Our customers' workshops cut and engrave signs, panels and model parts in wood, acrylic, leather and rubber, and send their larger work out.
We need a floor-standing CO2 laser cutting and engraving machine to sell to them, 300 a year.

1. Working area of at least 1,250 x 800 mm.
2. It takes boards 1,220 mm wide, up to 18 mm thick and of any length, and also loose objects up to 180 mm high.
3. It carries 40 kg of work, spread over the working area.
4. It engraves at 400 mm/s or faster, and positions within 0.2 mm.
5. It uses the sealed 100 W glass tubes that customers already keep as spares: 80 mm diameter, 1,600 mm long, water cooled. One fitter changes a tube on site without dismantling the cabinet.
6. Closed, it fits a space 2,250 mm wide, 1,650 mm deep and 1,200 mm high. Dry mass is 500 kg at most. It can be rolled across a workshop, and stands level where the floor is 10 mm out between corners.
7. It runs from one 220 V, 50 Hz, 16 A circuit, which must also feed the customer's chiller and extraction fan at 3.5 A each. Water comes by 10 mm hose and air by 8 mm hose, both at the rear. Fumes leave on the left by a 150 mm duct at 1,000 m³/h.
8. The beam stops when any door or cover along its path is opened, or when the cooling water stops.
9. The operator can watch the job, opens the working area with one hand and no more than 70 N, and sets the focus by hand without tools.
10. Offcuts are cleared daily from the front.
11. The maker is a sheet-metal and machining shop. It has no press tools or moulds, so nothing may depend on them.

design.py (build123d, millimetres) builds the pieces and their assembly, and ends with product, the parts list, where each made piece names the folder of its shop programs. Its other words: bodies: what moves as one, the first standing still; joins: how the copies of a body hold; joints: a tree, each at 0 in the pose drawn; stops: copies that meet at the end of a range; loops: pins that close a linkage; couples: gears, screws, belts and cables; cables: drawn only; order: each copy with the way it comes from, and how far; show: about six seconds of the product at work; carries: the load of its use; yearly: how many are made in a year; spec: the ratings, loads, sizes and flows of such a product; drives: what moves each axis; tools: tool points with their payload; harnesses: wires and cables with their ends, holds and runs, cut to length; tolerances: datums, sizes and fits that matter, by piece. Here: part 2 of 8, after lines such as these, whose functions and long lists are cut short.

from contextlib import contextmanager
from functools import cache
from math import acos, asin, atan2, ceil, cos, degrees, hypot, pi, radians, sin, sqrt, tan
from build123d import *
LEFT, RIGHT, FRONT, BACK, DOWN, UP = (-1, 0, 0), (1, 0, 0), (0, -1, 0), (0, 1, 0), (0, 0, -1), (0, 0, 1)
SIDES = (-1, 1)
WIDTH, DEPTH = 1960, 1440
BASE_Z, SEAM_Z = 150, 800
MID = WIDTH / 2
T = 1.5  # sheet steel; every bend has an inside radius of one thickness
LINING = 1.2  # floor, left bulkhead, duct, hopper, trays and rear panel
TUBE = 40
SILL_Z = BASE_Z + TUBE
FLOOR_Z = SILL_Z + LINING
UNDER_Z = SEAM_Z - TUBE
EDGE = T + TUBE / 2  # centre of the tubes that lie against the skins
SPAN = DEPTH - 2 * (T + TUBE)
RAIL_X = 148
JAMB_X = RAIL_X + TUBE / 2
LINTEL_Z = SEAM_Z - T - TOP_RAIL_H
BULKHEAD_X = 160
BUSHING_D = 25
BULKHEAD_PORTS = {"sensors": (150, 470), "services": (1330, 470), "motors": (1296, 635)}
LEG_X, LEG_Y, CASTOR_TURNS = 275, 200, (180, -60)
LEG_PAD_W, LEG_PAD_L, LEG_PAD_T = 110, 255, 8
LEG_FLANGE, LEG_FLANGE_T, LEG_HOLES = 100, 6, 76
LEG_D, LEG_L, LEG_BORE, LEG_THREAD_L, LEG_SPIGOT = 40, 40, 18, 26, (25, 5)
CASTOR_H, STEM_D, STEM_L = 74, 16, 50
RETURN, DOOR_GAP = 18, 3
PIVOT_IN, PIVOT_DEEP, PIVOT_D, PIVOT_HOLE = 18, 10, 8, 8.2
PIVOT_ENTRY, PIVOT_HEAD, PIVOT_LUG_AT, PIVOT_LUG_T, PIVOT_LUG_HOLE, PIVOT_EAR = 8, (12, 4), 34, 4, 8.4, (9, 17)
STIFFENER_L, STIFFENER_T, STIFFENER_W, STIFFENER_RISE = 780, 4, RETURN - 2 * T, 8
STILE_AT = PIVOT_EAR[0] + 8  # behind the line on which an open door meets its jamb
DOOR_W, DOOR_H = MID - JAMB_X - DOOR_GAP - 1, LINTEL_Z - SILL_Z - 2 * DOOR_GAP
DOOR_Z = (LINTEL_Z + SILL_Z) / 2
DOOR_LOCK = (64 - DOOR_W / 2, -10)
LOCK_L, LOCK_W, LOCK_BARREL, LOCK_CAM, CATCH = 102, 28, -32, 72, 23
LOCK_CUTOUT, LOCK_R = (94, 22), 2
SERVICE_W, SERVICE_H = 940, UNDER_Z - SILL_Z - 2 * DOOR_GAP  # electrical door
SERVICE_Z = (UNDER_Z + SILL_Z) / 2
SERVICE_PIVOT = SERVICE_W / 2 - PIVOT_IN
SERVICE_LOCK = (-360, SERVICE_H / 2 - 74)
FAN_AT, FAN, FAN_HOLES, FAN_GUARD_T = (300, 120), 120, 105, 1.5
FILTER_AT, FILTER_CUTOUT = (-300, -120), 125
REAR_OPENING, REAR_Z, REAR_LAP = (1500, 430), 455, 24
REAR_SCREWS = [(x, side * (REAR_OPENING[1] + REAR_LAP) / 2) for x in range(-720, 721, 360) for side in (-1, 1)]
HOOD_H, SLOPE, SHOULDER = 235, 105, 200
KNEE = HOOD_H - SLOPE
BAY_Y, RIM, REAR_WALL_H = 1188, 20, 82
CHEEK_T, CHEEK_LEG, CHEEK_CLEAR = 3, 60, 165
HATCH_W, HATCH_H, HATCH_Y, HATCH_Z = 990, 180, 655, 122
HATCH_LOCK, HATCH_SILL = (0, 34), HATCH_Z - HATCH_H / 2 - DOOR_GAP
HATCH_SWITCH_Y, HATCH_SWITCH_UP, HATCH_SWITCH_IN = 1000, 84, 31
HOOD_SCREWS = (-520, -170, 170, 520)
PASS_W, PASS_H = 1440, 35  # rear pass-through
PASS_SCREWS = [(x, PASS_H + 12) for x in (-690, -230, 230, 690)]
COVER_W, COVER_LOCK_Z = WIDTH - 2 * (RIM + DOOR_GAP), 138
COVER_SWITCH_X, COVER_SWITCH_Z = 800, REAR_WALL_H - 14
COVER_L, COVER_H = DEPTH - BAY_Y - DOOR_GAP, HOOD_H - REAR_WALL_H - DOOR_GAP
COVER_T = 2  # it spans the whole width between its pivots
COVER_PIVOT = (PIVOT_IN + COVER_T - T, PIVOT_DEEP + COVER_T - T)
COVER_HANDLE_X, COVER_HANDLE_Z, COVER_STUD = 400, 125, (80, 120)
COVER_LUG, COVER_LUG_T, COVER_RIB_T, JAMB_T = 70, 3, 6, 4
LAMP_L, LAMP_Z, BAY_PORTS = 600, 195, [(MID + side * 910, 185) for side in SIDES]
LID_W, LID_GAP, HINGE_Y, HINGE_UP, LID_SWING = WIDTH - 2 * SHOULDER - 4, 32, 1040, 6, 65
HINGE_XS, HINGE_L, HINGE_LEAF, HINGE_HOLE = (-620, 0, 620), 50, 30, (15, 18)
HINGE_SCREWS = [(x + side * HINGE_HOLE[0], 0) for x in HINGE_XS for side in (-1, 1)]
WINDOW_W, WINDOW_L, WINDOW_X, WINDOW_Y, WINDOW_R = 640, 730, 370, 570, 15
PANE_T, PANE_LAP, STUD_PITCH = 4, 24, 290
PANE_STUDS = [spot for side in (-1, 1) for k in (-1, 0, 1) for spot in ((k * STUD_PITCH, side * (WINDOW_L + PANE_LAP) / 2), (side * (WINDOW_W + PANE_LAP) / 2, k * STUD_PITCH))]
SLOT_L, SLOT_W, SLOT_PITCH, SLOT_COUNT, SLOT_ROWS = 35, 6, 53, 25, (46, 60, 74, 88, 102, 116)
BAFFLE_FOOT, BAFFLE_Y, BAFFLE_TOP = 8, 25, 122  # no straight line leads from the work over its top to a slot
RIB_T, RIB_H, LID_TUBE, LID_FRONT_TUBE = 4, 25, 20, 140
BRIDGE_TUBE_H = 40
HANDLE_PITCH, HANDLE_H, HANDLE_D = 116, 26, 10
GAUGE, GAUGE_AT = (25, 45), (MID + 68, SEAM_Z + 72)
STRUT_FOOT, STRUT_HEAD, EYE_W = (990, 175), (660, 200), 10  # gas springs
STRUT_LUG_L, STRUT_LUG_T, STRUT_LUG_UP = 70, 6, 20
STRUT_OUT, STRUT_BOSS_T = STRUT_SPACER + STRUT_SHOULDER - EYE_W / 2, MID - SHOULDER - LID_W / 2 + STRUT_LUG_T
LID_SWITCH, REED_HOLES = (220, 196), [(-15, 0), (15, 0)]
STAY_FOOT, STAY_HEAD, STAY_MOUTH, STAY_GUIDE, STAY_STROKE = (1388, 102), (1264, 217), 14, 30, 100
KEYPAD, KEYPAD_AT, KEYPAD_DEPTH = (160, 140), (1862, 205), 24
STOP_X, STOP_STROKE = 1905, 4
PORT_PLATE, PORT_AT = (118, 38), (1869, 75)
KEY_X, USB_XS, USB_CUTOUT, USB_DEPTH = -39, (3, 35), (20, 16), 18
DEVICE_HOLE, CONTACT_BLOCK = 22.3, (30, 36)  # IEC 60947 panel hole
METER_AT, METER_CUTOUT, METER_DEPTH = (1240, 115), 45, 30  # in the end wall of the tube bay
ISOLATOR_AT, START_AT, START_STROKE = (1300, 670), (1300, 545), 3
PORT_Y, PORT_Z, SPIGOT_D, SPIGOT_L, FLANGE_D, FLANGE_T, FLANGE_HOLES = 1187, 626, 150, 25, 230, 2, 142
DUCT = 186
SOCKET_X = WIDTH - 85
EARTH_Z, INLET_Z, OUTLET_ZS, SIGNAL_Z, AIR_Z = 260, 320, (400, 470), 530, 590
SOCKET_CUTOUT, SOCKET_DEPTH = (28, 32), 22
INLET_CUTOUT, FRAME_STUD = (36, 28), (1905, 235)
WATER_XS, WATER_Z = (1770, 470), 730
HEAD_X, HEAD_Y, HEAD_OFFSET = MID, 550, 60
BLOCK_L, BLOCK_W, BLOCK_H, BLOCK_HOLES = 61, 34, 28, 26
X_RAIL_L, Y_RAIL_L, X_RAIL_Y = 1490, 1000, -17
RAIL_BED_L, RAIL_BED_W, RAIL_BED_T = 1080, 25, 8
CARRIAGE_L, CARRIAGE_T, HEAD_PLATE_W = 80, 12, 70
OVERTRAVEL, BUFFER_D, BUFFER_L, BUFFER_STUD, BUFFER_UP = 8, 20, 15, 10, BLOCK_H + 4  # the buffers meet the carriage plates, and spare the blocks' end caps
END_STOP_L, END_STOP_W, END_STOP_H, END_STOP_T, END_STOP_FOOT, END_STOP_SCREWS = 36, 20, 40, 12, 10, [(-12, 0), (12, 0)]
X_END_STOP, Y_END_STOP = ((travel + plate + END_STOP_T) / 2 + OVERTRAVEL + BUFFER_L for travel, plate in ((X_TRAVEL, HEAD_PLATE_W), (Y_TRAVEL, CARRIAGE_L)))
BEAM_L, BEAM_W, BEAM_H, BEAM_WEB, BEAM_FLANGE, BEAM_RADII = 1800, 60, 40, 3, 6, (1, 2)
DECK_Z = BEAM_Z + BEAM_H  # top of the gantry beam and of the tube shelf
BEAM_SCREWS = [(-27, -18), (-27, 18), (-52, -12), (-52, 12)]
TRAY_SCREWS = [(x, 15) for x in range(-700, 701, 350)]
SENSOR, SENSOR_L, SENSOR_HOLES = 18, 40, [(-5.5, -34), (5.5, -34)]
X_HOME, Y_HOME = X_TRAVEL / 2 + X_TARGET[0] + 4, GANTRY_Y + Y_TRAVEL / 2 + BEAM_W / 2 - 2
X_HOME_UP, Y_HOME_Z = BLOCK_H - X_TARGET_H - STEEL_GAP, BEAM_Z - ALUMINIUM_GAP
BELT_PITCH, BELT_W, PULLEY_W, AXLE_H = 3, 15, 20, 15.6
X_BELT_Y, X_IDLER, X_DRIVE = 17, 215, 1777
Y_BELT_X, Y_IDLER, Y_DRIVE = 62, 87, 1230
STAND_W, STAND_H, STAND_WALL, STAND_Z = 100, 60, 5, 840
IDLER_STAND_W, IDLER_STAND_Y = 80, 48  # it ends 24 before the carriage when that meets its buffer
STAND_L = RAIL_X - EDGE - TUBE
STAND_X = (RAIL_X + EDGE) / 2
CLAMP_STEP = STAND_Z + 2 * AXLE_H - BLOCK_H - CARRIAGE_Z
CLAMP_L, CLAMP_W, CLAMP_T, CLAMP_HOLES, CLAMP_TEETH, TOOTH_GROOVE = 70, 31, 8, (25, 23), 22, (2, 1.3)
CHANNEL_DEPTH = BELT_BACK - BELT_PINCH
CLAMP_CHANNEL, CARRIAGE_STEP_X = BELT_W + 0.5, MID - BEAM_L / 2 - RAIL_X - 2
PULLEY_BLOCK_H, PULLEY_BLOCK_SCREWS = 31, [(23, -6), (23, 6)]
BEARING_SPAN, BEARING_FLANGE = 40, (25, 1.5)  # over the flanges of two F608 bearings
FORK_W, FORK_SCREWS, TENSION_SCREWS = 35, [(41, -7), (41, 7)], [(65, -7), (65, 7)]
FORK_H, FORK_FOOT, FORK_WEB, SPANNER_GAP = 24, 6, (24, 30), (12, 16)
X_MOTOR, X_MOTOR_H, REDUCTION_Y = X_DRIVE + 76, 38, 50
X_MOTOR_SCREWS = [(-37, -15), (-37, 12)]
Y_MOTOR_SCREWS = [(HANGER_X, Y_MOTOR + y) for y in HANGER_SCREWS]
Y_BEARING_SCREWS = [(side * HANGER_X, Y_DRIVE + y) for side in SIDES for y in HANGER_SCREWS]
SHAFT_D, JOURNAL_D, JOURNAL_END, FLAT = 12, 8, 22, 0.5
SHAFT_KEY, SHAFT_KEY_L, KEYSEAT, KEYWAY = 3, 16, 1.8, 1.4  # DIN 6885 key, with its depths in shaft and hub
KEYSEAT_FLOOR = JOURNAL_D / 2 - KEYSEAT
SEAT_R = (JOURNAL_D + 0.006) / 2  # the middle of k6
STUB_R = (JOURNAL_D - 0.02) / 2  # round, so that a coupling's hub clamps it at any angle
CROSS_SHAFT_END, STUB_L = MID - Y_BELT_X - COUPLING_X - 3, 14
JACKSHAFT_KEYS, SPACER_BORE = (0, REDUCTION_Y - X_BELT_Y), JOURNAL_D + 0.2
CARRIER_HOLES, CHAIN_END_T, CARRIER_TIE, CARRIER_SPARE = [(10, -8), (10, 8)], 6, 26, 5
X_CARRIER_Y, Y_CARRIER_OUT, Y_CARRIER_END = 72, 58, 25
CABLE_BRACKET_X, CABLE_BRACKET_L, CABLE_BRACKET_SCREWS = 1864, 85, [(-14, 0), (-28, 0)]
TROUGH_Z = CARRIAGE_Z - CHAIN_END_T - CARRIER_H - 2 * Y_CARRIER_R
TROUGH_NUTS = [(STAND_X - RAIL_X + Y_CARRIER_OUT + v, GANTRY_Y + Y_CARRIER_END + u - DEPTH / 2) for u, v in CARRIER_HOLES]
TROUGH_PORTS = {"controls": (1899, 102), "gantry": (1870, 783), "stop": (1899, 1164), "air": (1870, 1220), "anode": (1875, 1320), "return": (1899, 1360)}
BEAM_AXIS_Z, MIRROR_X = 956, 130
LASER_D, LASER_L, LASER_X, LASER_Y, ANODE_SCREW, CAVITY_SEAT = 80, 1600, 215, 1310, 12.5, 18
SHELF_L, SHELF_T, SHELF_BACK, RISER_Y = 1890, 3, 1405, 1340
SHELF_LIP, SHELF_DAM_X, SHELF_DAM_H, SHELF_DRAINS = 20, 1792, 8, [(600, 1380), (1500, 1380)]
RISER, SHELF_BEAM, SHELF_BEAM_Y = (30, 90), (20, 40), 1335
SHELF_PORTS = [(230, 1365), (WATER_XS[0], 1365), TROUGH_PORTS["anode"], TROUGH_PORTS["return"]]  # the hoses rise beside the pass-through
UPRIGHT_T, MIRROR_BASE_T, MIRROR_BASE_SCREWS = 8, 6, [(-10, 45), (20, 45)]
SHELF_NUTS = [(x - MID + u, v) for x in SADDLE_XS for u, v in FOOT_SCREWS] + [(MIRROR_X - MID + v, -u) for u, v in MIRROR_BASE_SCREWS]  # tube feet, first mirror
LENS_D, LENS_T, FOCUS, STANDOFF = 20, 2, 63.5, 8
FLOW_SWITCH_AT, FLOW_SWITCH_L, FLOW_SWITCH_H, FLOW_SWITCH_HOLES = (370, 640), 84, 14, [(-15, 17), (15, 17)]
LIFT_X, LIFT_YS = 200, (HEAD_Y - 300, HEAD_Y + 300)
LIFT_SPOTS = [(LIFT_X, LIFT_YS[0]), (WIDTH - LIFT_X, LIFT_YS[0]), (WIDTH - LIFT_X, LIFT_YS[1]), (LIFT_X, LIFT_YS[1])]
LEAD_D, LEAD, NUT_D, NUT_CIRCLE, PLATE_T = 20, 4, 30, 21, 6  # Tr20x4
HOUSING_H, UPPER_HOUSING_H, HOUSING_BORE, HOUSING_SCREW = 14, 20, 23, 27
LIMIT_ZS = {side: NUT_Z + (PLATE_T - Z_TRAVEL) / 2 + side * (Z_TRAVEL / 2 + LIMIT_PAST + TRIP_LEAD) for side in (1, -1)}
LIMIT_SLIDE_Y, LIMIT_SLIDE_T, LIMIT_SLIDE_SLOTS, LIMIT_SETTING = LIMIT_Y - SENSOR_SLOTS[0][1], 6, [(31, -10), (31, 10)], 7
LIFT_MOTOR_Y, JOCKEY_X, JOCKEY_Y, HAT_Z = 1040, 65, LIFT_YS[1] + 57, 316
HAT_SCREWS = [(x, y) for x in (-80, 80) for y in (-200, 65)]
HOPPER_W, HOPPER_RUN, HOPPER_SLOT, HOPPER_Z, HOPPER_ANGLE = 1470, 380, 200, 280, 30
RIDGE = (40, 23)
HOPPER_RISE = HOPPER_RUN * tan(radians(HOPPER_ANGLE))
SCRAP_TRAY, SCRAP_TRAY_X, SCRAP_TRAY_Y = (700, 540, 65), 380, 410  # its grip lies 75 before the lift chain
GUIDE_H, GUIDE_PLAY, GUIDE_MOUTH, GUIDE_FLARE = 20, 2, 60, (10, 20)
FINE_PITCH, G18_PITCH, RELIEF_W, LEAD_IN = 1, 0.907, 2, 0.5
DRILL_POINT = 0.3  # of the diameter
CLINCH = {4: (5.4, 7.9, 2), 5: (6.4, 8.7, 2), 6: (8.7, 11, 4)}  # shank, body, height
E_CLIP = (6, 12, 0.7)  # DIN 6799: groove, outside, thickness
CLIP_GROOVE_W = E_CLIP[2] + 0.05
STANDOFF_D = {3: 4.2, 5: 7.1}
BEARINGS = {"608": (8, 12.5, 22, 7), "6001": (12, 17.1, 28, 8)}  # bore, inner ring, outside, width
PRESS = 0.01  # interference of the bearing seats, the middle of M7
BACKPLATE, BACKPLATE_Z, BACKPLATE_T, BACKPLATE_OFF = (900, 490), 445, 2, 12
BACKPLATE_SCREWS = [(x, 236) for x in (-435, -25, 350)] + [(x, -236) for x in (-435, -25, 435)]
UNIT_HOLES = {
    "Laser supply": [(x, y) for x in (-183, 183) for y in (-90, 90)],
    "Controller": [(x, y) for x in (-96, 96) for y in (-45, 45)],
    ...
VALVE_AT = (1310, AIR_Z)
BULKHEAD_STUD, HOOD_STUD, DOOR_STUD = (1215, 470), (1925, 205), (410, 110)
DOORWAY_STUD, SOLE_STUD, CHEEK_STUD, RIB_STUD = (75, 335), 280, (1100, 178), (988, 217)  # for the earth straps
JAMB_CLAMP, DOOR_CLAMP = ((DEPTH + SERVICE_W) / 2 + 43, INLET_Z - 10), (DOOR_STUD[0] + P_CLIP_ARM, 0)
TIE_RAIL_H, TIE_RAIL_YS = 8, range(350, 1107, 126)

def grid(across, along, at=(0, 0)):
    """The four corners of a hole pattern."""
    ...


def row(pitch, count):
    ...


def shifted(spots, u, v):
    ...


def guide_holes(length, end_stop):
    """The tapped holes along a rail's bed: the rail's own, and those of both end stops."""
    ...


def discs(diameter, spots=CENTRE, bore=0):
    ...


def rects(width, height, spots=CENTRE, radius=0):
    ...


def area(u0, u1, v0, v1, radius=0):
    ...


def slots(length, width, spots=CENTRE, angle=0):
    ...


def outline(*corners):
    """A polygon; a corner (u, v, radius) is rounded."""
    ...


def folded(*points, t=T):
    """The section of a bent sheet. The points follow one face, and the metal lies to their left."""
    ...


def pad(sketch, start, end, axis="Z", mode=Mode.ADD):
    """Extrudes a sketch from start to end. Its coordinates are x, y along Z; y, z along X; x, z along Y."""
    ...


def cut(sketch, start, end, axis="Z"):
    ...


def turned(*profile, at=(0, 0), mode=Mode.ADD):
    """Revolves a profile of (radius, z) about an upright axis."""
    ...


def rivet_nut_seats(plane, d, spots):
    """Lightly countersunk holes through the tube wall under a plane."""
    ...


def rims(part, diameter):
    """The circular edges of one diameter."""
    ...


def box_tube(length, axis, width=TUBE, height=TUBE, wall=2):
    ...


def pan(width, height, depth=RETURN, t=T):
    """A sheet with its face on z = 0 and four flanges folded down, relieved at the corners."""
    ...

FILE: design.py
@cache
def make_mullion():
    with BuildPart() as part:
        pad(folded((-15, T + TUBE - CATCH), (-15, -3), (25, -3), t=3), SILL_Z - DOOR_Z, LINTEL_Z - DOOR_Z)
        cut(area(-15, -8, -3, TUBE), SILL_Z - DOOR_Z, SILL_Z + 3 - DOOR_Z)  # the leg clears the floor
    return part.part


@cache
def make_rail_bed():
    with BuildPart() as part:
        pad(rects(RAIL_BED_W, RAIL_BED_L), 0, RAIL_BED_T)
        cut(discs(4, [(0, y) for y in guide_holes(Y_RAIL_L, Y_END_STOP)]), 0, RAIL_BED_T)  # M4 for a size 15 rail and its end stops
    return part.part


@cache
def make_idler_stand():
    """Tapped through both walls, so that it serves the other side upside down."""
    with BuildPart() as part:
        box_tube(STAND_L, "X", IDLER_STAND_W, STAND_H, STAND_WALL)
        cut(discs(5, [(Y_BELT_X - STAND_X + v, Y_IDLER - IDLER_STAND_Y - u) for u, v in FORK_SCREWS + TENSION_SCREWS]), -STAND_H, STAND_H)
    return part.part


@cache
def make_drive_stand():
    with BuildPart() as part:
        box_tube(STAND_L, "X", STAND_W, STAND_H, STAND_WALL)
        cut(discs(5, [(Y_BELT_X - STAND_X + v, u) for u, v in PULLEY_BLOCK_SCREWS]), -STAND_H, STAND_H)
    return part.part


@cache
def make_shelf_riser():
    with BuildPart() as part:
        box_tube(DECK_Z - SHELF_T - SEAM_Z, "Z", *RISER)
    return part.part


@cache
def make_shelf_beam():
    """Keeps the laser tube still while the Y motor works under the same shelf."""
    with BuildPart() as part:
        box_tube(WIDTH - 2 * RAIL_X - RISER[0], "X", *SHELF_BEAM)
    return part.part


@cache
def make_tube_shelf():
    """A tray under the tube: what drips runs through its drains to the cabinet's floor."""
    front, back = BAY_Y + 1 - LASER_Y, SHELF_BACK - LASER_Y
    with BuildPart() as part:
        pad(folded((front, SHELF_LIP), (front, -SHELF_T), (back, -SHELF_T), (back, SHELF_LIP), t=SHELF_T), -SHELF_L / 2, SHELF_L / 2, "X")
        cut(discs(CLINCH[5][0], SHELF_NUTS), -SHELF_T, 0)
        cut(discs(5.5, shifted(Y_BEARING_SCREWS, 0, -LASER_Y)), -SHELF_T, 0)
        cut(slots(11, 5.5, shifted(Y_MOTOR_SCREWS, 0, -LASER_Y), 90), -SHELF_T, 0)  # take-up for the reduction belt
        cut(slots(26, 14, [(side * (MID - Y_BELT_X), Y_DRIVE + PULLEY_BLOCK_SCREWS[0][0] - LASER_Y) for side in SIDES]), -SHELF_T, 0)  # way in for the pulley blocks' screws
        cut(discs(BUSHING_D, shifted(SHELF_PORTS, -MID, -LASER_Y)), -SHELF_T, 0)
        cut(slots(60, 10, shifted(SHELF_DRAINS, -MID, -LASER_Y)), -SHELF_T, 0)
    return part.part


@cache
def make_shelf_dam():
    """Seal welded across the shelf, it keeps water from the end that lies over the electrical bay."""
    front, back = BAY_Y + 1 + SHELF_T - LASER_Y, SHELF_BACK - SHELF_T - LASER_Y
    with BuildPart() as part:
        pad(outline((front, SHELF_DAM_H), (front, 0, SHELF_T + 0.5), (back, 0, SHELF_T + 0.5), (back, SHELF_DAM_H)), 0, SHELF_T, "X")
    return part.part


@cache
def make_leg_pad():
    """Ties a leg rail to the front or rear rail; its origin is over the leg."""
    with BuildPart() as part:
        pad(area(-LEG_PAD_W / 2, LEG_PAD_W / 2, T - LEG_Y, T - LEG_Y + LEG_PAD_L, 3), -LEG_PAD_T, 0)
        cut(discs(8, grid(LEG_HOLES, LEG_HOLES)), -LEG_PAD_T, 0)  # M8
    return part.part


@cache
def make_leg_flange():
    with BuildPart() as part:
        pad(rects(LEG_FLANGE, LEG_FLANGE, radius=10), 0, LEG_FLANGE_T)
        cut(discs(LEG_SPIGOT[0]), 0, LEG_FLANGE_T)
        cut(discs(9, grid(LEG_HOLES, LEG_HOLES)), 0, LEG_FLANGE_T)
    return part.part


@cache
def make_leg():
    """The spigot centres it in its flange for welding; the bore keeps the M16 thread away from the seam."""
    outside, spigot, top, thread_end = LEG_D / 2, LEG_SPIGOT[0] / 2 - 0.15, LEG_SPIGOT[1], LEG_THREAD_L - LEG_L
    with BuildPart() as part:
        turned((STEM_D / 2, -LEG_L), (outside - 1, -LEG_L), (outside, 1 - LEG_L), (outside, 0), (spigot, 0), (spigot, top - LEAD_IN), (spigot - LEAD_IN, top),
               (LEG_BORE / 2, top), (LEG_BORE / 2, thread_end + DRILL_POINT * (LEG_BORE - STEM_D)), (STEM_D / 2, thread_end))
    return part.part


@cache
def make_lift_bracket():
    with BuildPart() as part:
        pad(area(JAMB_X - LIFT_X, 22, -38, 38), -PLATE_T, 0)
        cut(discs(6, [(0, side * HOUSING_SCREW) for side in SIDES]), -PLATE_T, 0)  # M6, drilled after welding from the same jig as the nut plates
    return part.part


@cache
def make_floor():
    with BuildPart() as part:
        pad(area(T - MID, MID - EDGE, -SPAN / 2 + 1, SPAN / 2 - 1), 0, LINING)
        pad(rects(WIDTH - 2 * JAMB_X - 2, DEPTH - 2 * (CATCH + 2)), 0, LINING)
        cut(discs(10, [(x - MID, y + side * HOUSING_SCREW - DEPTH / 2) for x, y in LIFT_SPOTS for side in SIDES]), 0, LINING)
        cut(discs(CLINCH[6][0], shifted(HAT_SCREWS, 0, LIFT_MOTOR_Y - DEPTH / 2)), 0, LINING)
    return part.part


@cache
def make_left_bulkhead():
    with BuildPart() as part:
        pad(area(T + TUBE, T + TUBE + SPAN, FLOOR_Z, UNDER_Z), 0, LINING, "X")
        cut(rects(DUCT + 0.4, DUCT + 0.4, [(PORT_Y, PORT_Z + 0.2)]), 0, LINING, "X")
        cut(discs(4, [DOORWAY_STUD]), 0, LINING, "X")
    return part.part


@cache
def make_right_bulkhead():
    with BuildPart() as part:
        pad(area(T + TUBE, T + TUBE + SPAN, FLOOR_Z, UNDER_Z), -T, 0, "X")
        cut(discs(STANDOFF_D[5], shifted(BACKPLATE_SCREWS, DEPTH / 2, BACKPLATE_Z)), -T, 0, "X")
        cut(discs(CLINCH[4][0], [(LIMIT_SLIDE_Y + v, z - side * u) for side, z in LIMIT_ZS.items() for u, v in LIMIT_SLIDE_SLOTS]), -T, 0, "X")  # lift limits
        cut(discs(BUSHING_D, BULKHEAD_PORTS.values()), -T, 0, "X")
        cut(discs(CLINCH[4][0], shifted(UNIT_HOLES["Air valve"], *VALVE_AT)), -T, 0, "X")
        cut(discs(4, [BULKHEAD_STUD, DOORWAY_STUD]), -T, 0, "X")
    return part.part


@cache
def make_duct_front():
    """Front and top of the suction duct, slotted along the back of the bed."""
    half = DUCT / 2
    with BuildPart() as part:
        pad(folded((half - LINING, half), (-half, half), (-half, LINING - half), t=LINING), T - MID, MID - BULKHEAD_X - T, "X")
        cut(slots(110, 12, [(x, 0) for x in row(60, 24)], 90), -half, LINING - half, "Y")
    return part.part


@cache
def make_duct_back():
    half = DUCT / 2
    with BuildPart() as part:
        pad(folded((-half, -half), (half, -half), (half, half), t=LINING), T - MID, MID - BULKHEAD_X - T, "X")
        cut(discs(CLINCH[4][0], shifted(FLOW_SWITCH_HOLES, FLOW_SWITCH_AT[0] - MID, FLOW_SWITCH_AT[1] - PORT_Z)), half - LINING, half, "Y")
    return part.part


@cache
def make_chain_trough():
    """Carries the Y drag chain and roofs the electrical bay, between the posts from skin to skin."""
    half, wall = STAND_L / 2, UNDER_Z + 10 - TROUGH_Z
    with BuildPart() as part:
        pad(folded((-half, wall), (-half, -2), (half, -2), (half, wall), t=2), T - DEPTH / 2, DEPTH / 2 - T, "Y")
        cut(discs(CLINCH[4][0], TROUGH_NUTS), -2, 0)
        cut(discs(BUSHING_D, shifted(TROUGH_PORTS.values(), STAND_X - WIDTH, -DEPTH / 2)), -2, 0)
    return part.part


@cache
def make_hopper_slope():
    inner, outer = HOPPER_SLOT / 2, HOPPER_SLOT / 2 + HOPPER_RUN
    with BuildPart() as part:
        pad(folded((outer + 15, HOPPER_RISE), (outer, HOPPER_RISE), (inner, 0), (inner, -18), t=LINING), -HOPPER_W / 2, HOPPER_W / 2, "X")
    return part.part


@cache
def make_hopper_end():
    foot, outer, top = 170, HOPPER_SLOT / 2 + HOPPER_RUN + 15, 220
    edge = [(foot, FLOOR_Z - HOPPER_Z), (foot, 15), (outer, top - 20), (outer, top)]
    with BuildPart() as part:
        pad(outline(*edge, *[(-y, z) for y, z in edge[::-1]]), -LINING / 2, LINING / 2, "X")
    return part.part


@cache
def make_hopper_ridge():
    """Sheds scraps off the gap between the two trays."""
    with BuildPart() as part:
        pad(folded((RIDGE[0], -18), (0, RIDGE[1] - 18), (-RIDGE[0], -18), t=LINING), -HOPPER_SLOT / 2, HOPPER_SLOT / 2, "Y")
    return part.part


@cache
def make_tray_guide():
    """A strip on edge, flared at its mouth and bent round the tray's rear corner; its origin is the middle of the tray."""
    side, back, mouth = SCRAP_TRAY[0] / 2 + GUIDE_PLAY, SCRAP_TRAY[1] / 2, GUIDE_MOUTH - SCRAP_TRAY_Y
    with BuildPart() as part:
        pad(folded((side - 30, back), (side, back), (side, mouth + GUIDE_FLARE[1]), (side + GUIDE_FLARE[0], mouth), t=2), -GUIDE_H / 2, GUIDE_H / 2)
    return part.part


@cache
def make_scrap_tray():
    width, length, depth = SCRAP_TRAY
    with BuildPart() as part:
        pan(width, length, depth, LINING)
        cut(slots(100, 22, [(0, 22 - depth)]), -length, length, "Y")  # finger slots
    return part.part


# Base skins and doors


@cache
def make_front_skin():
    sill = MID - JAMB_X - 2
    with BuildPart() as part:
        pad(area(-MID, MID, BASE_Z, SEAM_Z), 0, T, "Y")
        cut(area(JAMB_X - MID, MID - JAMB_X, SILL_Z, LINTEL_Z), 0, T, "Y")
        cut(area(-sill - 2, sill + 2, SEAM_Z - 4, SEAM_Z), 0, T, "Y")  # bend reliefs
        pad(folded((30, SEAM_Z), (0, SEAM_Z), (0, LINTEL_Z)), -sill, sill, "X")
    return part.part


@cache
def make_left_skin():
    with BuildPart() as part:
        pad(area(T, DEPTH - T, BASE_Z, SEAM_Z), 0, T, "X")
        cut(discs(SPIGOT_D + 2, [(PORT_Y, PORT_Z)]), 0, T, "X")
        cut(discs(CLINCH[4][0], grid(FLANGE_HOLES, FLANGE_HOLES, (PORT_Y, PORT_Z))), 0, T, "X")
    return part.part


@cache
def make_right_skin():
    with BuildPart() as part:
        pad(area(T, DEPTH - T, BASE_Z, SEAM_Z), -T, 0, "X")
        cut(rects(SERVICE_W + 2 * DOOR_GAP, SERVICE_H + 2 * DOOR_GAP, [(DEPTH / 2, SERVICE_Z)]), -T, 0, "X")
        cut(discs(DEVICE_HOLE, [ISOLATOR_AT, START_AT]), -T, 0, "X")
        cut(discs(4, [JAMB_CLAMP]), -T, 0, "X")
    return part.part


@cache
def make_rear_skin():
    with BuildPart() as part:
        pad(area(-MID, MID, BASE_Z, SEAM_Z), -T, 0, "Y")
        cut(rects(*REAR_OPENING, [(0, REAR_Z)], 10), -T, 0, "Y")
        cut(discs(CLINCH[4][0], shifted(REAR_SCREWS, 0, REAR_Z)), -T, 0, "Y")
        cut(rects(*SOCKET_CUTOUT, [(SOCKET_X - MID, z) for z in OUTLET_ZS]), -T, 0, "Y")
        cut(rects(*INLET_CUTOUT, [(SOCKET_X - MID, INLET_Z)]), -T, 0, "Y")
        cut(discs(16.3, [(SOCKET_X - MID, SIGNAL_Z), (SOCKET_X - MID, AIR_Z)] + [(x - MID, WATER_Z) for x in WATER_XS]), -T, 0, "Y")
        cut(discs(6, [(SOCKET_X - MID, EARTH_Z)]), -T, 0, "Y")
        cut(discs(4, shifted([FRAME_STUD], -MID, 0)), -T, 0, "Y")
    return part.part


@cache
def make_rear_panel():
    with BuildPart() as part:
        pad(rects(REAR_OPENING[0] + 2 * REAR_LAP, REAR_OPENING[1] + 2 * REAR_LAP, radius=5), 0, LINING, "Y")
        cut(discs(5, REAR_SCREWS), 0, LINING, "Y")
    return part.part


@cache
def make_port_flange():
    with BuildPart() as part:
        pad(discs(FLANGE_D, bore=SPIGOT_D - 2 * T), 0, FLANGE_T)
        cut(discs(4.5, grid(FLANGE_HOLES, FLANGE_HOLES)), 0, FLANGE_T)
    return part.part


@cache
def make_port_spigot():
    with BuildPart() as part:
        pad(discs(SPIGOT_D, bore=SPIGOT_D - 2 * T), 0, SPIGOT_L - FLANGE_T)  # takes a 150 flexible duct
    return part.part


@cache
def make_left_door():
    with BuildPart() as part:
        pan(DOOR_W, DOOR_H)
        cut(discs(PIVOT_HOLE, [(PIVOT_IN - DOOR_W / 2, -PIVOT_DEEP)]), -DOOR_H, DOOR_H, "Y")
    return part.part


@cache
def make_right_door():
    with BuildPart() as part:
        pan(DOOR_W, DOOR_H)
        cut(discs(PIVOT_HOLE, [(DOOR_W / 2 - PIVOT_IN, -PIVOT_DEEP)]), -DOOR_H, DOOR_H, "Y")
        cut(rects(*LOCK_CUTOUT[::-1], [DOOR_LOCK], LOCK_R), -T, 0)
    return part.part


@cache
def make_door_tongue():  # lies behind the right door, so that one lock holds both
    with BuildPart() as part:
        pad(rects(30, 160, radius=3), -2, 0)
    return part.part


@cache
def make_door_stiffener():  # lies inside a top or bottom flange, and doubles it round the pivot
    start, face, rim = T - PIVOT_IN, 2 * T - PIVOT_DEEP, RETURN - PIVOT_DEEP
    end = start + STIFFENER_L
    with BuildPart() as part:
        pad(outline((start, face), (end, face), (end, rim), (STILE_AT + STIFFENER_T / 2, rim + STIFFENER_RISE, 20), (0, rim), (start, rim)), -STIFFENER_T / 2, STIFFENER_T / 2)
        cut(discs(PIVOT_HOLE), -STIFFENER_T, STIFFENER_T)
    return part.part


def stile(door_height):
    pad(rects(STIFFENER_W, door_height - 2 * (T + STIFFENER_T), [(STIFFENER_W / 2, 0)]), 0, STIFFENER_T, "X")


@cache
def make_door_stile():  # also backs the free edge of a hatch
    with BuildPart() as part:
        stile(DOOR_H)
    return part.part


@cache
def make_electrical_door_stile():
    with BuildPart() as part:
        stile(SERVICE_H)
    return part.part


@cache
def make_door_jamb():  # backs the skin where the open electrical door meets it
    with BuildPart() as part:
        pad(area(-TUBE / 2, 0, SILL_Z, UNDER_Z), 0, JAMB_T, "Y")
    return part.part


@cache
def make_pivot_lug():  # a pin's second bearing in a door; the ear takes an earth stud
    flange, face, rim, (u, v) = T - PIVOT_IN, T - PIVOT_DEEP, RETURN - PIVOT_DEEP, PIVOT_EAR
    with BuildPart() as part:
        pad(outline((flange, face, 2.5), (STILE_AT, face), (STILE_AT, v + 7, 6), (u - 8, v + 7, 6), (u - 8, rim, 3), (flange, rim)), -PIVOT_LUG_T / 2, PIVOT_LUG_T / 2)
        cut(discs(PIVOT_LUG_HOLE), -PIVOT_LUG_T, PIVOT_LUG_T)
        cut(discs(4, [PIVOT_EAR]), -PIVOT_LUG_T, PIVOT_LUG_T)
    return part.part


@cache
def make_pivot_pin():  # its origin is the face of the frame that it enters
    shank, head, seat = PIVOT_D / 2, PIVOT_HEAD[0] / 2, PIVOT_LUG_AT + PIVOT_LUG_T + 0.3
    with BuildPart() as part:
        turned((0, -PIVOT_ENTRY), (shank - 1, -PIVOT_ENTRY), (shank, 2 - PIVOT_ENTRY), (shank, seat), (head, seat), (head, seat + PIVOT_HEAD[1]), (0, seat + PIVOT_HEAD[1]))
        cut(discs(2 * head, bore=E_CLIP[0]), PIVOT_LUG_AT - CLIP_GROOVE_W, PIVOT_LUG_AT)  # for a DIN 6799 clip
    return part.part


@cache
def make_electrical_door():
    with BuildPart() as part:
        pan(SERVICE_W, SERVICE_H)
        cut(discs(PIVOT_HOLE, [(SERVICE_PIVOT, -PIVOT_DEEP)]), -SERVICE_H, SERVICE_H, "Y")
        cut(rects(*LOCK_CUTOUT, [SERVICE_LOCK], LOCK_R), -T, 0)
        cut(rects(FILTER_CUTOUT, FILTER_CUTOUT, [FILTER_AT]), -T, 0)  # air inlet
        cut(slots(46, 4, [(FAN_AT[0] + x, FAN_AT[1] + y) for x in row(8, 12) for y in row(50, 2)], 90), -T, 0)  # fan outlet
        cut(discs(4.5, grid(FAN_HOLES, FAN_HOLES, FAN_AT)), -T, 0)
        cut(discs(4, [DOOR_STUD, DOOR_CLAMP]), -T, 0)
    return part.part


# Hood


@cache
def make_left_hood_side():
    with BuildPart() as part:
        pad(outline((0, 0), (DEPTH, 0), (DEPTH, HOOD_H, 2 * T), (SLOPE, HOOD_H, 2 * T), (0, KNEE, 2 * T)), 0, T, "X")
        cut(rects(HATCH_W + 2 * DOOR_GAP, HATCH_H + 2 * DOOR_GAP, [(HATCH_Y, HATCH_Z)]), 0, T, "X")
    return part.part


@cache
def make_right_hood_side():
    with BuildPart() as part:
        add(make_left_hood_side())
        cut(rects(METER_CUTOUT, METER_CUTOUT, [METER_AT]), 0, T, "X")
    return part.part


@cache
def make_left_shoulder():
    """Front, slope and top in one strip, which runs on as the rim of the tube bay."""
    with BuildPart() as part:
        pad(folded((DEPTH, 0), (DEPTH, HOOD_H), (SLOPE, HOOD_H), (0, KNEE), (0, 0)), T, SHOULDER - CHEEK_T, "X")
        cut(area(RIM, SHOULDER, BAY_Y, DEPTH), 0, HOOD_H)
    return part.part


@cache
def make_right_shoulder():
    slope = Plane((STOP_X - WIDTH, SLOPE / 2, KNEE + SLOPE / 2), x_dir=RIGHT, z_dir=(0, -1, 1))
    port_x, port_z = PORT_AT[0] - WIDTH, PORT_AT[1]
    with BuildPart() as part:
        add(make_left_shoulder())
        mirror(about=Plane.YZ, mode=Mode.REPLACE)
        cut(rects(KEYPAD[0] - 14, KEYPAD[1] - 14, [(KEYPAD_AT[0] - WIDTH, KEYPAD_AT[1])]), HOOD_H - T, HOOD_H)
        extrude(slope * discs(DEVICE_HOLE), amount=2 * T, both=True, mode=Mode.SUBTRACT)
        cut(discs(DEVICE_HOLE, [(port_x + KEY_X, port_z)]), 0, T, "Y")
        cut(rects(USB_CUTOUT[0] + 4, USB_CUTOUT[1] + 4, [(port_x + x, port_z) for x in USB_XS]), 0, T, "Y")
    return part.part


@cache
def make_port_plate():
    with BuildPart() as part:
        pad(rects(*PORT_PLATE, radius=8), 0, T)
        cut(discs(DEVICE_HOLE, [(KEY_X, 0)]), 0, T)
        cut(rects(*USB_CUTOUT, [(x, 0) for x in USB_XS]), 0, T)
    return part.part


@cache
def make_cheek():  # inner wall of a shoulder, open below for the gantry
    with BuildPart() as part:
        pad(outline((0, 0), (CHEEK_LEG, 0), (CHEEK_LEG, CHEEK_CLEAR, 10), (BAY_Y - T, CHEEK_CLEAR), (BAY_Y - T, HOOD_H), (SLOPE, HOOD_H, 2 * T), (0, KNEE, 2 * T)), -CHEEK_T / 2, CHEEK_T / 2, "X")
        cut(discs(3, shifted(REED_HOLES, *LID_SWITCH)), -CHEEK_T, CHEEK_T, "X")  # M3
        cut(discs(4, [CHEEK_STUD]), -CHEEK_T, CHEEK_T, "X")
    return part.part


@cache
def make_hinge_bridge():
    with BuildPart() as part:
        pad(folded((BAY_Y - HINGE_Y, 0), (2, 0), (2, -RETURN)), SHOULDER - MID, MID - SHOULDER, "X")
        cut(discs(5.5, shifted(HINGE_SCREWS, 0, HINGE_HOLE[1])), -T, 0)
    return part.part


@cache
def make_bridge_tube():
    with BuildPart() as part:
        box_tube(WIDTH - 2 * SHOULDER, "X", LID_TUBE, BRIDGE_TUBE_H, 3)
        rivet_nut_seats(Plane.XY.offset(BRIDGE_TUBE_H / 2), 5, HINGE_SCREWS)
    return part.part


@cache
def make_bay_bulkhead():
    with BuildPart() as part:
        pad(area(T - MID, MID - T, DECK_Z - SEAM_Z, HOOD_H - T), -T, 0, "Y")
        cut(discs(30, [(MIRROR_X - MID, BEAM_AXIS_Z - SEAM_Z)]), -T, 0, "Y")  # the laser beam passes here
        cut(discs(3, [(side * (LAMP_L / 2 - 6), LAMP_Z) for side in SIDES]), -T, 0, "Y")  # flush studs
        cut(discs(BUSHING_D, shifted(BAY_PORTS, -MID, 0)), -T, 0, "Y")
        cut(discs(4, shifted([HOOD_STUD, COVER_STUD], -MID, 0)), -T, 0, "Y")
    return part.part


@cache
def make_hood_rear_wall():
    with BuildPart() as part:
        pad(folded((0, 0), (0, REAR_WALL_H), (-CATCH, REAR_WALL_H)), RIM - MID, MID - RIM, "X")
        cut(area(-PASS_W / 2, PASS_W / 2, 0, PASS_H), -T, 0, "Y")
        cut(discs(CLINCH[4][0], PASS_SCREWS), -T, 0, "Y")
        cut(discs(3, shifted(REED_HOLES, COVER_SWITCH_X, COVER_SWITCH_Z)), -T, 0, "Y")  # flush studs
        cut(rects(36, 2 * (CATCH - 5), [(COVER_SWITCH_X, -CATCH)], 2), REAR_WALL_H - T, REAR_WALL_H)  # the cover's magnet swings into this notch
    return part.part


@cache
def make_pass_through_cover():
    with BuildPart() as part:
        pad(area(-PASS_W / 2 - 15, PASS_W / 2 + 15, -8, PASS_H + 24, 3), 0, T, "Y")
        cut(discs(5, PASS_SCREWS), 0, T, "Y")
    return part.part


@cache
def make_hood_sole():  # its leg backs the wall under the hatch
    with BuildPart() as part:
        pad(folded((T - EDGE, HATCH_SILL), (T - EDGE, 0), (10, 0), t=3), -SPAN / 2, SPAN / 2, "Y")
        cut(discs(6.6, [(0, y) for y in HOOD_SCREWS]), 0, 3)
        cut(discs(4, [(0, side * SOLE_STUD) for side in SIDES]), 0, 3)  # the rear one takes an earth stud
    return part.part


@cache
def make_hatch_jamb():  # stands between sole and shoulder; its origin is the pivot
    pivot, wall = HATCH_Z - HATCH_H / 2 + PIVOT_IN, T - PIVOT_DEEP
    sole, sill, top = 3 - pivot, HATCH_SILL - pivot, HOOD_H - T - pivot
    with BuildPart() as part:
        pad(outline((sole, wall + 3, 4), (sill, wall + 3), (sill, wall), (top, wall), (top, 12), (sole, 12)), -JAMB_T / 2, JAMB_T / 2)
        cut(discs(PIVOT_HOLE), -JAMB_T, JAMB_T)
    return part.part


@cache
def make_cover_lug():  # closes a box with bulkhead, rim and side wall, and serves the other side upside down
    half = COVER_LUG / 2
    with BuildPart() as part:
        pad(folded((0, 0), (0, COVER_LUG), (T - RIM, COVER_LUG), t=COVER_LUG_T), -half, half)
        cut(discs(PIVOT_HOLE, [(DOOR_GAP + COVER_PIVOT[0], side * (half + T - COVER_PIVOT[1])) for side in SIDES]), -COVER_LUG_T, 0, "X")
    return part.part


@cache
def make_switch_bracket():  # hangs from a shoulder behind the hatch
    top = HOOD_H - T - HATCH_Z - HATCH_SWITCH_UP
    with BuildPart() as part:
        pad(outline((-22, top), (-22, -8, 3), (22, -8, 3), (22, top)), -3, 0)
        cut(discs(3, REED_HOLES), -3, 0)  # M3
    return part.part


@cache
def make_tie_rail():  # on edge under the right shoulder; the loom's ties pass through its notches
    with BuildPart() as part:
        pad(area(TIE_RAIL_YS[0] - 15, TIE_RAIL_YS[-1] + 15, -TIE_RAIL_H, 0), -1.5, 1.5, "X")
        cut(rects(8, 6, [(y, 0) for y in TIE_RAIL_YS]), -1.5, 1.5, "X")
    return part.part


@cache
def make_keeper():  # a door shuts against it and the lock's cam turns in behind
    with BuildPart() as part:
        pad(outline((-20, 0), (-20, -32, 3), (20, -32, 3), (20, 0)), -RETURN - 4, -RETURN)
    return part.part


@cache
def make_strut_boss():
    with BuildPart() as part:
        pad(rects(50, 20, radius=3), -STRUT_BOSS_T, 0)
        cut(discs(6), -STRUT_BOSS_T, 0)  # M6
    return part.part


@cache
def make_lid_rest():
    with BuildPart() as part:
        pad(outline((0, -15), (16, -15, 3), (16, 15, 3), (0, 15)), -4, 0)
    return part.part


@cache
def make_hatch():
    with BuildPart() as part:
        pan(HATCH_W, HATCH_H)
        cut(discs(PIVOT_HOLE, [(PIVOT_IN - HATCH_H / 2, -PIVOT_DEEP)]), -HATCH_W, HATCH_W, "X")
        cut(rects(*LOCK_CUTOUT, [HATCH_LOCK], LOCK_R), -T, 0)
    return part.part


@cache
def make_tube_cover():
    """Wraps the top and back of the tube bay; its origin is the middle of the rear top edge."""
    with BuildPart() as part:
        pad(folded((-RETURN, -COVER_H), (0, -COVER_H), (0, 0), (-COVER_L, 0), (-COVER_L, -RETURN), t=COVER_T), -COVER_W / 2, COVER_W / 2, "X")
        cut(rects(*LOCK_CUTOUT, [(0, COVER_LOCK_Z - HOOD_H)], LOCK_R), -COVER_T, 0, "Y")
        cut(discs(5.5, [(side * COVER_HANDLE_X + x, COVER_HANDLE_Z - HOOD_H) for side in SIDES for x in row(HANDLE_PITCH, 2)]), -COVER_T, 0, "Y")
    return part.part


@cache
def make_cover_rib():
    front, foot, (y, z) = COVER_T - COVER_L, COVER_T - COVER_H, (STAY_HEAD[0] - DEPTH, STAY_HEAD[1] - HOOD_H)
    ear = [(y - 26, -RETURN), (y - 10, z - 11, 8), (y + 10, z - 11, 8), (y + 26, -RETURN)]
    with BuildPart() as part:
        pad(outline((-COVER_T, foot, 2.5), (-COVER_T, -COVER_T, 2.5), (front, -COVER_T, 2.5), (front, -RETURN), *ear, (-RETURN, -RETURN, 20), (-RETURN, foot)), -COVER_RIB_T / 2, COVER_RIB_T / 2, "X")
        cut(discs(PIVOT_HOLE, [(COVER_PIVOT[0] - COVER_L, -COVER_PIVOT[1])]), -COVER_RIB_T, COVER_RIB_T, "X")
        cut(discs(6, [(y, z)]), -COVER_RIB_T, COVER_RIB_T, "X")  # M6 for the gas stay
    return part.part

@cache
def make_stay_lug():  # reaches forward from under the rear wall's ledge; its origin is the gas stay's pin
    wall, ledge, edge = DEPTH - T - STAY_FOOT[0], REAR_WALL_H - T - STAY_FOOT[1], DEPTH - CATCH - 2 - STAY_FOOT[0]
    with BuildPart() as part:
        pad(outline((wall, ledge - 30), (wall, ledge, 2), (edge, ledge), (6, 11, 8), (-11, 11, 8), (-11, -8, 8), (edge, ledge - 30)), -COVER_RIB_T / 2, COVER_RIB_T / 2, "X")
        cut(discs(6), -COVER_RIB_T, COVER_RIB_T, "X")  # M6
    return part.part


# Lid


@cache
def make_lid_skin():
    slope = Plane((0, SLOPE / 2, KNEE + SLOPE / 2), x_dir=RIGHT, z_dir=(0, -1, 1))
    back = HINGE_Y - 2
    with BuildPart() as part:
        pad(folded((back, HOOD_H - RETURN), (back, HOOD_H), (SLOPE, HOOD_H), (0, KNEE), (0, LID_GAP), (RETURN, LID_GAP)), -LID_W / 2, LID_W / 2, "X")
        cut(rects(WINDOW_W, WINDOW_L, [(side * WINDOW_X, WINDOW_Y) for side in SIDES], WINDOW_R), HOOD_H - T, HOOD_H)
        cut(slots(SLOT_L, SLOT_W, [(x, z) for k, z in enumerate(SLOT_ROWS) for x in row(SLOT_PITCH, SLOT_COUNT - k % 2)]), 0, T, "Y")
        cut(discs(4, [spot for side in SIDES for spot in shifted(PANE_STUDS, side * WINDOW_X, WINDOW_Y)]), HOOD_H - T, HOOD_H)  # flush studs
        cut(discs(5.5, shifted(HINGE_SCREWS, 0, HINGE_Y - HINGE_HOLE[1])), HOOD_H - T, HOOD_H)
        extrude(slope * discs(5.5, [(x, 0) for x in row(HANDLE_PITCH, 2)]), amount=2 * T, both=True, mode=Mode.SUBTRACT)
    return part.part


@cache
def make_lid_baffle():
    """Stands on the skin's lower lip behind the air slots, and is open above."""
    with BuildPart() as part:
        pad(folded((BAFFLE_FOOT, LID_GAP + T), (BAFFLE_Y, LID_GAP + T), (BAFFLE_Y, BAFFLE_TOP), t=LINING), RIB_T - LID_W / 2, LID_W / 2 - RIB_T, "X")
    return part.part


@cache
def make_lid_rib():
    mitre, depth = tan(radians(22.5)), T + RIB_H
    under, back = HOOD_H - depth, HINGE_Y - 2 - T
    with BuildPart() as part:
        pad(outline((back, HOOD_H - T, 2), (SLOPE + T * mitre, HOOD_H - T, 2), (T, KNEE - T * mitre, 2), (T, LID_GAP + T, 2), (depth, LID_GAP + T),
                    (depth, KNEE - depth * mitre, 10), (SLOPE + depth * mitre, under, 10), (back, under)), -RIB_T / 2, RIB_T / 2, "X")
        cut(rects(STRUT_LUG_L, 2 * STRUT_LUG_UP, [STRUT_HEAD]), -RIB_T, RIB_T, "X")
        cut(discs(4, [RIB_STUD]), -RIB_T, RIB_T, "X")
    return part.part


@cache
def make_strut_lug():  # let into a lid rib; its origin is the gas spring's pin
    half, under = STRUT_LUG_L / 2, HOOD_H - T - RIB_H - STRUT_HEAD[1]
    with BuildPart() as part:
        pad(outline((-half, STRUT_LUG_UP), (-half, under), (-12, -13, 8), (12, -13, 8), (half, under), (half, STRUT_LUG_UP)), -STRUT_LUG_T / 2, STRUT_LUG_T / 2, "X")
        cut(discs(6), -STRUT_LUG_T, STRUT_LUG_T, "X")  # M6
    return part.part


@cache
def make_lid_front_tube():
    with BuildPart() as part:
        box_tube(LID_W - 2 * RIB_T, "X", LID_TUBE, LID_TUBE)
    return part.part


@cache
def make_lid_hinge_tube():
    with BuildPart() as part:
        box_tube(LID_W - 2 * RIB_T, "X", LID_TUBE, LID_TUBE, 3)
        rivet_nut_seats(Plane.XY.offset(LID_TUBE / 2), 5, HINGE_SCREWS)
    return part.part


@cache
def make_lid_middle_tube():
    with BuildPart() as part:
        box_tube(HINGE_Y - HINGE_HOLE[1] - LID_FRONT_TUBE - LID_TUBE, "Y", LID_TUBE, LID_TUBE)
    return part.part


@cache
def make_window():
    with BuildPart() as part:
        pad(rects(WINDOW_W + 2 * PANE_LAP, WINDOW_L + 2 * PANE_LAP, radius=10), -PANE_T, 0)
        cut(discs(7, PANE_STUDS), -PANE_T, 0)  # room to grow with heat
    return part.part


@cache
def make_window_retainer():
    with BuildPart() as part:
        pad(rects(WINDOW_W - 10, 20, radius=3), -T, 0)
        cut(discs(5, [(x, 0) for x in row(STUD_PITCH, 3)]), -T, 0)
    return part.part


@cache
def make_focus_gauge():
    """As thick as the gap between nozzle and work; its origin is the hole for its cord."""
    with BuildPart() as part:
        pad(rects(*GAUGE, [(0, 7 - GAUGE[1] / 2)], 2), 0, STANDOFF)
        cut(discs(5), 0, STANDOFF)
    return part.part


# Gantry and belt drives


@cache
def make_gantry_beam():
    top_m5 = [(X_IDLER - MID - u, X_BELT_Y + v) for u, v in FORK_SCREWS + TENSION_SCREWS]
    top_m5 += shifted(PULLEY_BLOCK_SCREWS, X_DRIVE - MID, X_BELT_Y) + shifted(X_MOTOR_SCREWS, X_MOTOR - MID, 0) + shifted(MIRROR_BASE_SCREWS, MIRROR_X - MID, -HEAD_OFFSET)
    with BuildPart() as part:
        pad(area(-BEAM_W / 2, BEAM_W / 2, -BEAM_H, 0, BEAM_RADII[0]), -BEAM_L / 2, BEAM_L / 2, "X")
        cut(area(BEAM_WEB - BEAM_W / 2, BEAM_W / 2 - BEAM_WEB, BEAM_FLANGE - BEAM_H, -BEAM_FLANGE, BEAM_RADII[1]), -BEAM_L / 2, BEAM_L / 2, "X")
        cut(discs(4, [(x, X_RAIL_Y) for x in guide_holes(X_RAIL_L, X_END_STOP)]), -10, 0)  # M4 for a size 15 rail and its end stops
        cut(discs(5, top_m5), -10, 0)
        cut(discs(5, [(side * (MID - RAIL_X - u), v) for side in SIDES for u, v in BEAM_SCREWS]), -BEAM_H, 10 - BEAM_H)
        cut(discs(4, TRAY_SCREWS), -BEAM_H, 10 - BEAM_H)
        cut(discs(3, shifted(SENSOR_HOLES, X_HOME, X_HOME_UP)), -BEAM_W / 2, 6 - BEAM_W / 2, "Y")
        rivet_nut_seats(Plane((CABLE_BRACKET_X - MID, BEAM_W / 2, -BEAM_H / 2), x_dir=RIGHT, z_dir=BACK), 4, CABLE_BRACKET_SCREWS)
    return part.part


@cache
def make_y_carriage_plate():
    belt, step = Y_BELT_X - RAIL_X, CARRIAGE_STEP_X
    tip = belt - CLAMP_W / 2 - 1
    edge = [(18, CARRIAGE_L / 2, 3), (step - 3, CARRIAGE_L / 2), (tip, CLAMP_L / 2, 3)]
    with BuildPart() as part:
        pad(outline(*edge, *[(x, -y, *radius) for x, y, *radius in edge[::-1]]), 0, CARRIAGE_T)
        cut(area(tip, step, -CARRIAGE_L / 2, CARRIAGE_L / 2), CLAMP_STEP, CARRIAGE_T)  # the belt lies on this step
        cut(discs(4.5, grid(BLOCK_HOLES, BLOCK_HOLES) + grid(*CLAMP_HOLES[::-1], (belt, 0))), 0, CARRIAGE_T)
        cut(discs(8, grid(BLOCK_HOLES, BLOCK_HOLES)), CARRIAGE_T - 4.5, CARRIAGE_T)
        cut(discs(5.5, BEAM_SCREWS), 0, CARRIAGE_T)
        cut(discs(4.5, [(v - Y_CARRIER_OUT, -u - Y_CARRIER_END) for u, v in CARRIER_HOLES]), 0, CARRIAGE_T)  # drag chain
    return part.part


@cache
def make_end_stop():
    """Stands beyond a rail's end on two screws of its own, and carries a buffer."""
    with BuildPart() as part:
        pad(rects(END_STOP_L, END_STOP_W, radius=2), 0, END_STOP_FOOT)
        pad(rects(END_STOP_T, END_STOP_W), END_STOP_FOOT, END_STOP_H)
        cut(discs(4.5, END_STOP_SCREWS), 0, END_STOP_FOOT)
        cut(discs(6, [(0, BUFFER_UP)]), -END_STOP_T / 2, END_STOP_T / 2, "X")  # M6
    return part.part


@cache
def make_belt_clamp():
    with BuildPart() as part:
        pad(rects(CLAMP_L, CLAMP_W, radius=2), 0, CLAMP_T)
        cut(rects(CLAMP_L, CLAMP_CHANNEL), 0, CHANNEL_DEPTH)
        cut(slots(BELT_W + 2, TOOTH_GROOVE[0], [(x, 0) for x in row(BELT_PITCH, CLAMP_TEETH)], 90), 0, CHANNEL_DEPTH + TOOTH_GROOVE[1])  # eleven teeth of each belt end
        cut(discs(4, grid(*CLAMP_HOLES)), 0, CLAMP_T)  # M4
    return part.part


@cache
def make_pulley_block():
    half, seat = BEARING_SPAN / 2 - BEARING_FLANGE[1], BEARINGS["608"][2] - PRESS
    with BuildPart() as part:
        pad(area(-15, 29, -half, half, 2), 0, PULLEY_BLOCK_H)
        cut(area(-25, 18, -PULLEY_W / 2 - 1, PULLEY_W / 2 + 1, 6.5), 0, PULLEY_BLOCK_H)
        cut(discs(seat, [(0, AXLE_H)]), -half, half, "Y")  # one bore in line for two F608 bearings
        chamfer(rims(part, seat).sort_by(Axis.Y)[::3], LEAD_IN)
        cut(discs(5.5, PULLEY_BLOCK_SCREWS), 0, PULLEY_BLOCK_H)
    return part.part


@cache
def make_idler_fork():
    throat, back = FORK_WEB
    with BuildPart() as part:
        pad(area(-8, 55, -FORK_W / 2, FORK_W / 2, 2), 0, FORK_H)
        cut(area(back, 55, -FORK_W, FORK_W), FORK_FOOT, FORK_H)
        cut(area(-20, throat, -PULLEY_W / 2 - 0.5, PULLEY_W / 2 + 0.5, 5.5), 0, FORK_H)
        cut(slots(15, 5.5, FORK_SCREWS), 0, FORK_FOOT)
        cut(discs(5.2, [(0, AXLE_H)]), -FORK_W / 2, 0, "Y")
        cut(discs(5, [(0, AXLE_H)]), 0, FORK_W / 2, "Y")  # M5 axle
        cut(discs(5.5, [(0, AXLE_H)]), throat, back, "X")
        cut(area(throat - SPANNER_GAP[0], throat, -FORK_W, FORK_W), FORK_H - SPANNER_GAP[1], FORK_H)  # a spanner reaches the jack screw's head here
    return part.part


@cache
def make_tension_block():
    with BuildPart() as part:
        pad(rects(10, FORK_W, radius=1), 0, FORK_H)
        cut(discs(5.5, [(0, v) for _, v in TENSION_SCREWS]), 0, FORK_H)
        cut(discs(5, [(0, AXLE_H)]), -5, 5, "X")  # M5 jack screw
    return part.part


def keyseat(middle):
    cut(slots(SHAFT_KEY_L, SHAFT_KEY, [(0, middle)], 90), KEYSEAT_FLOOR, JOURNAL_D, "X")


@cache
def make_jackshaft():
    """Its origin is the middle of the pulley block."""
    shoulder, end = -BEARING_SPAN / 2, JACKSHAFT_KEYS[1] + PULLEY_W / 2 + 1
    with BuildPart() as part:
        turned((0, -JOURNAL_END), (SHAFT_D / 2, -JOURNAL_END), (SHAFT_D / 2, shoulder), (SEAT_R, shoulder), (SEAT_R, end - LEAD_IN), (SEAT_R - LEAD_IN, end), (0, end))
        for middle in JACKSHAFT_KEYS:
            keyseat(middle)
    return part.part


@cache
def make_jackshaft_spacer():
    with BuildPart() as part:
        pad(discs(SHAFT_D, bore=SPACER_BORE), 0, JACKSHAFT_KEYS[1] - (BEARING_SPAN + PULLEY_W) / 2)
    return part.part


@cache
def make_cross_shaft():
    """Its origin is the middle of the pulley block."""
    shoulder, end, stub = BEARING_SPAN / 2, CROSS_SHAFT_END, STUB_R
    with BuildPart() as part:
        turned((0, -JOURNAL_END), (SEAT_R - LEAD_IN, -JOURNAL_END), (SEAT_R, LEAD_IN - JOURNAL_END), (SEAT_R, shoulder), (SHAFT_D / 2, shoulder),
               (SHAFT_D / 2, end - STUB_L), (stub, end - STUB_L), (stub, end - LEAD_IN), (stub - LEAD_IN, end), (0, end))
        keyseat(0)
    return part.part
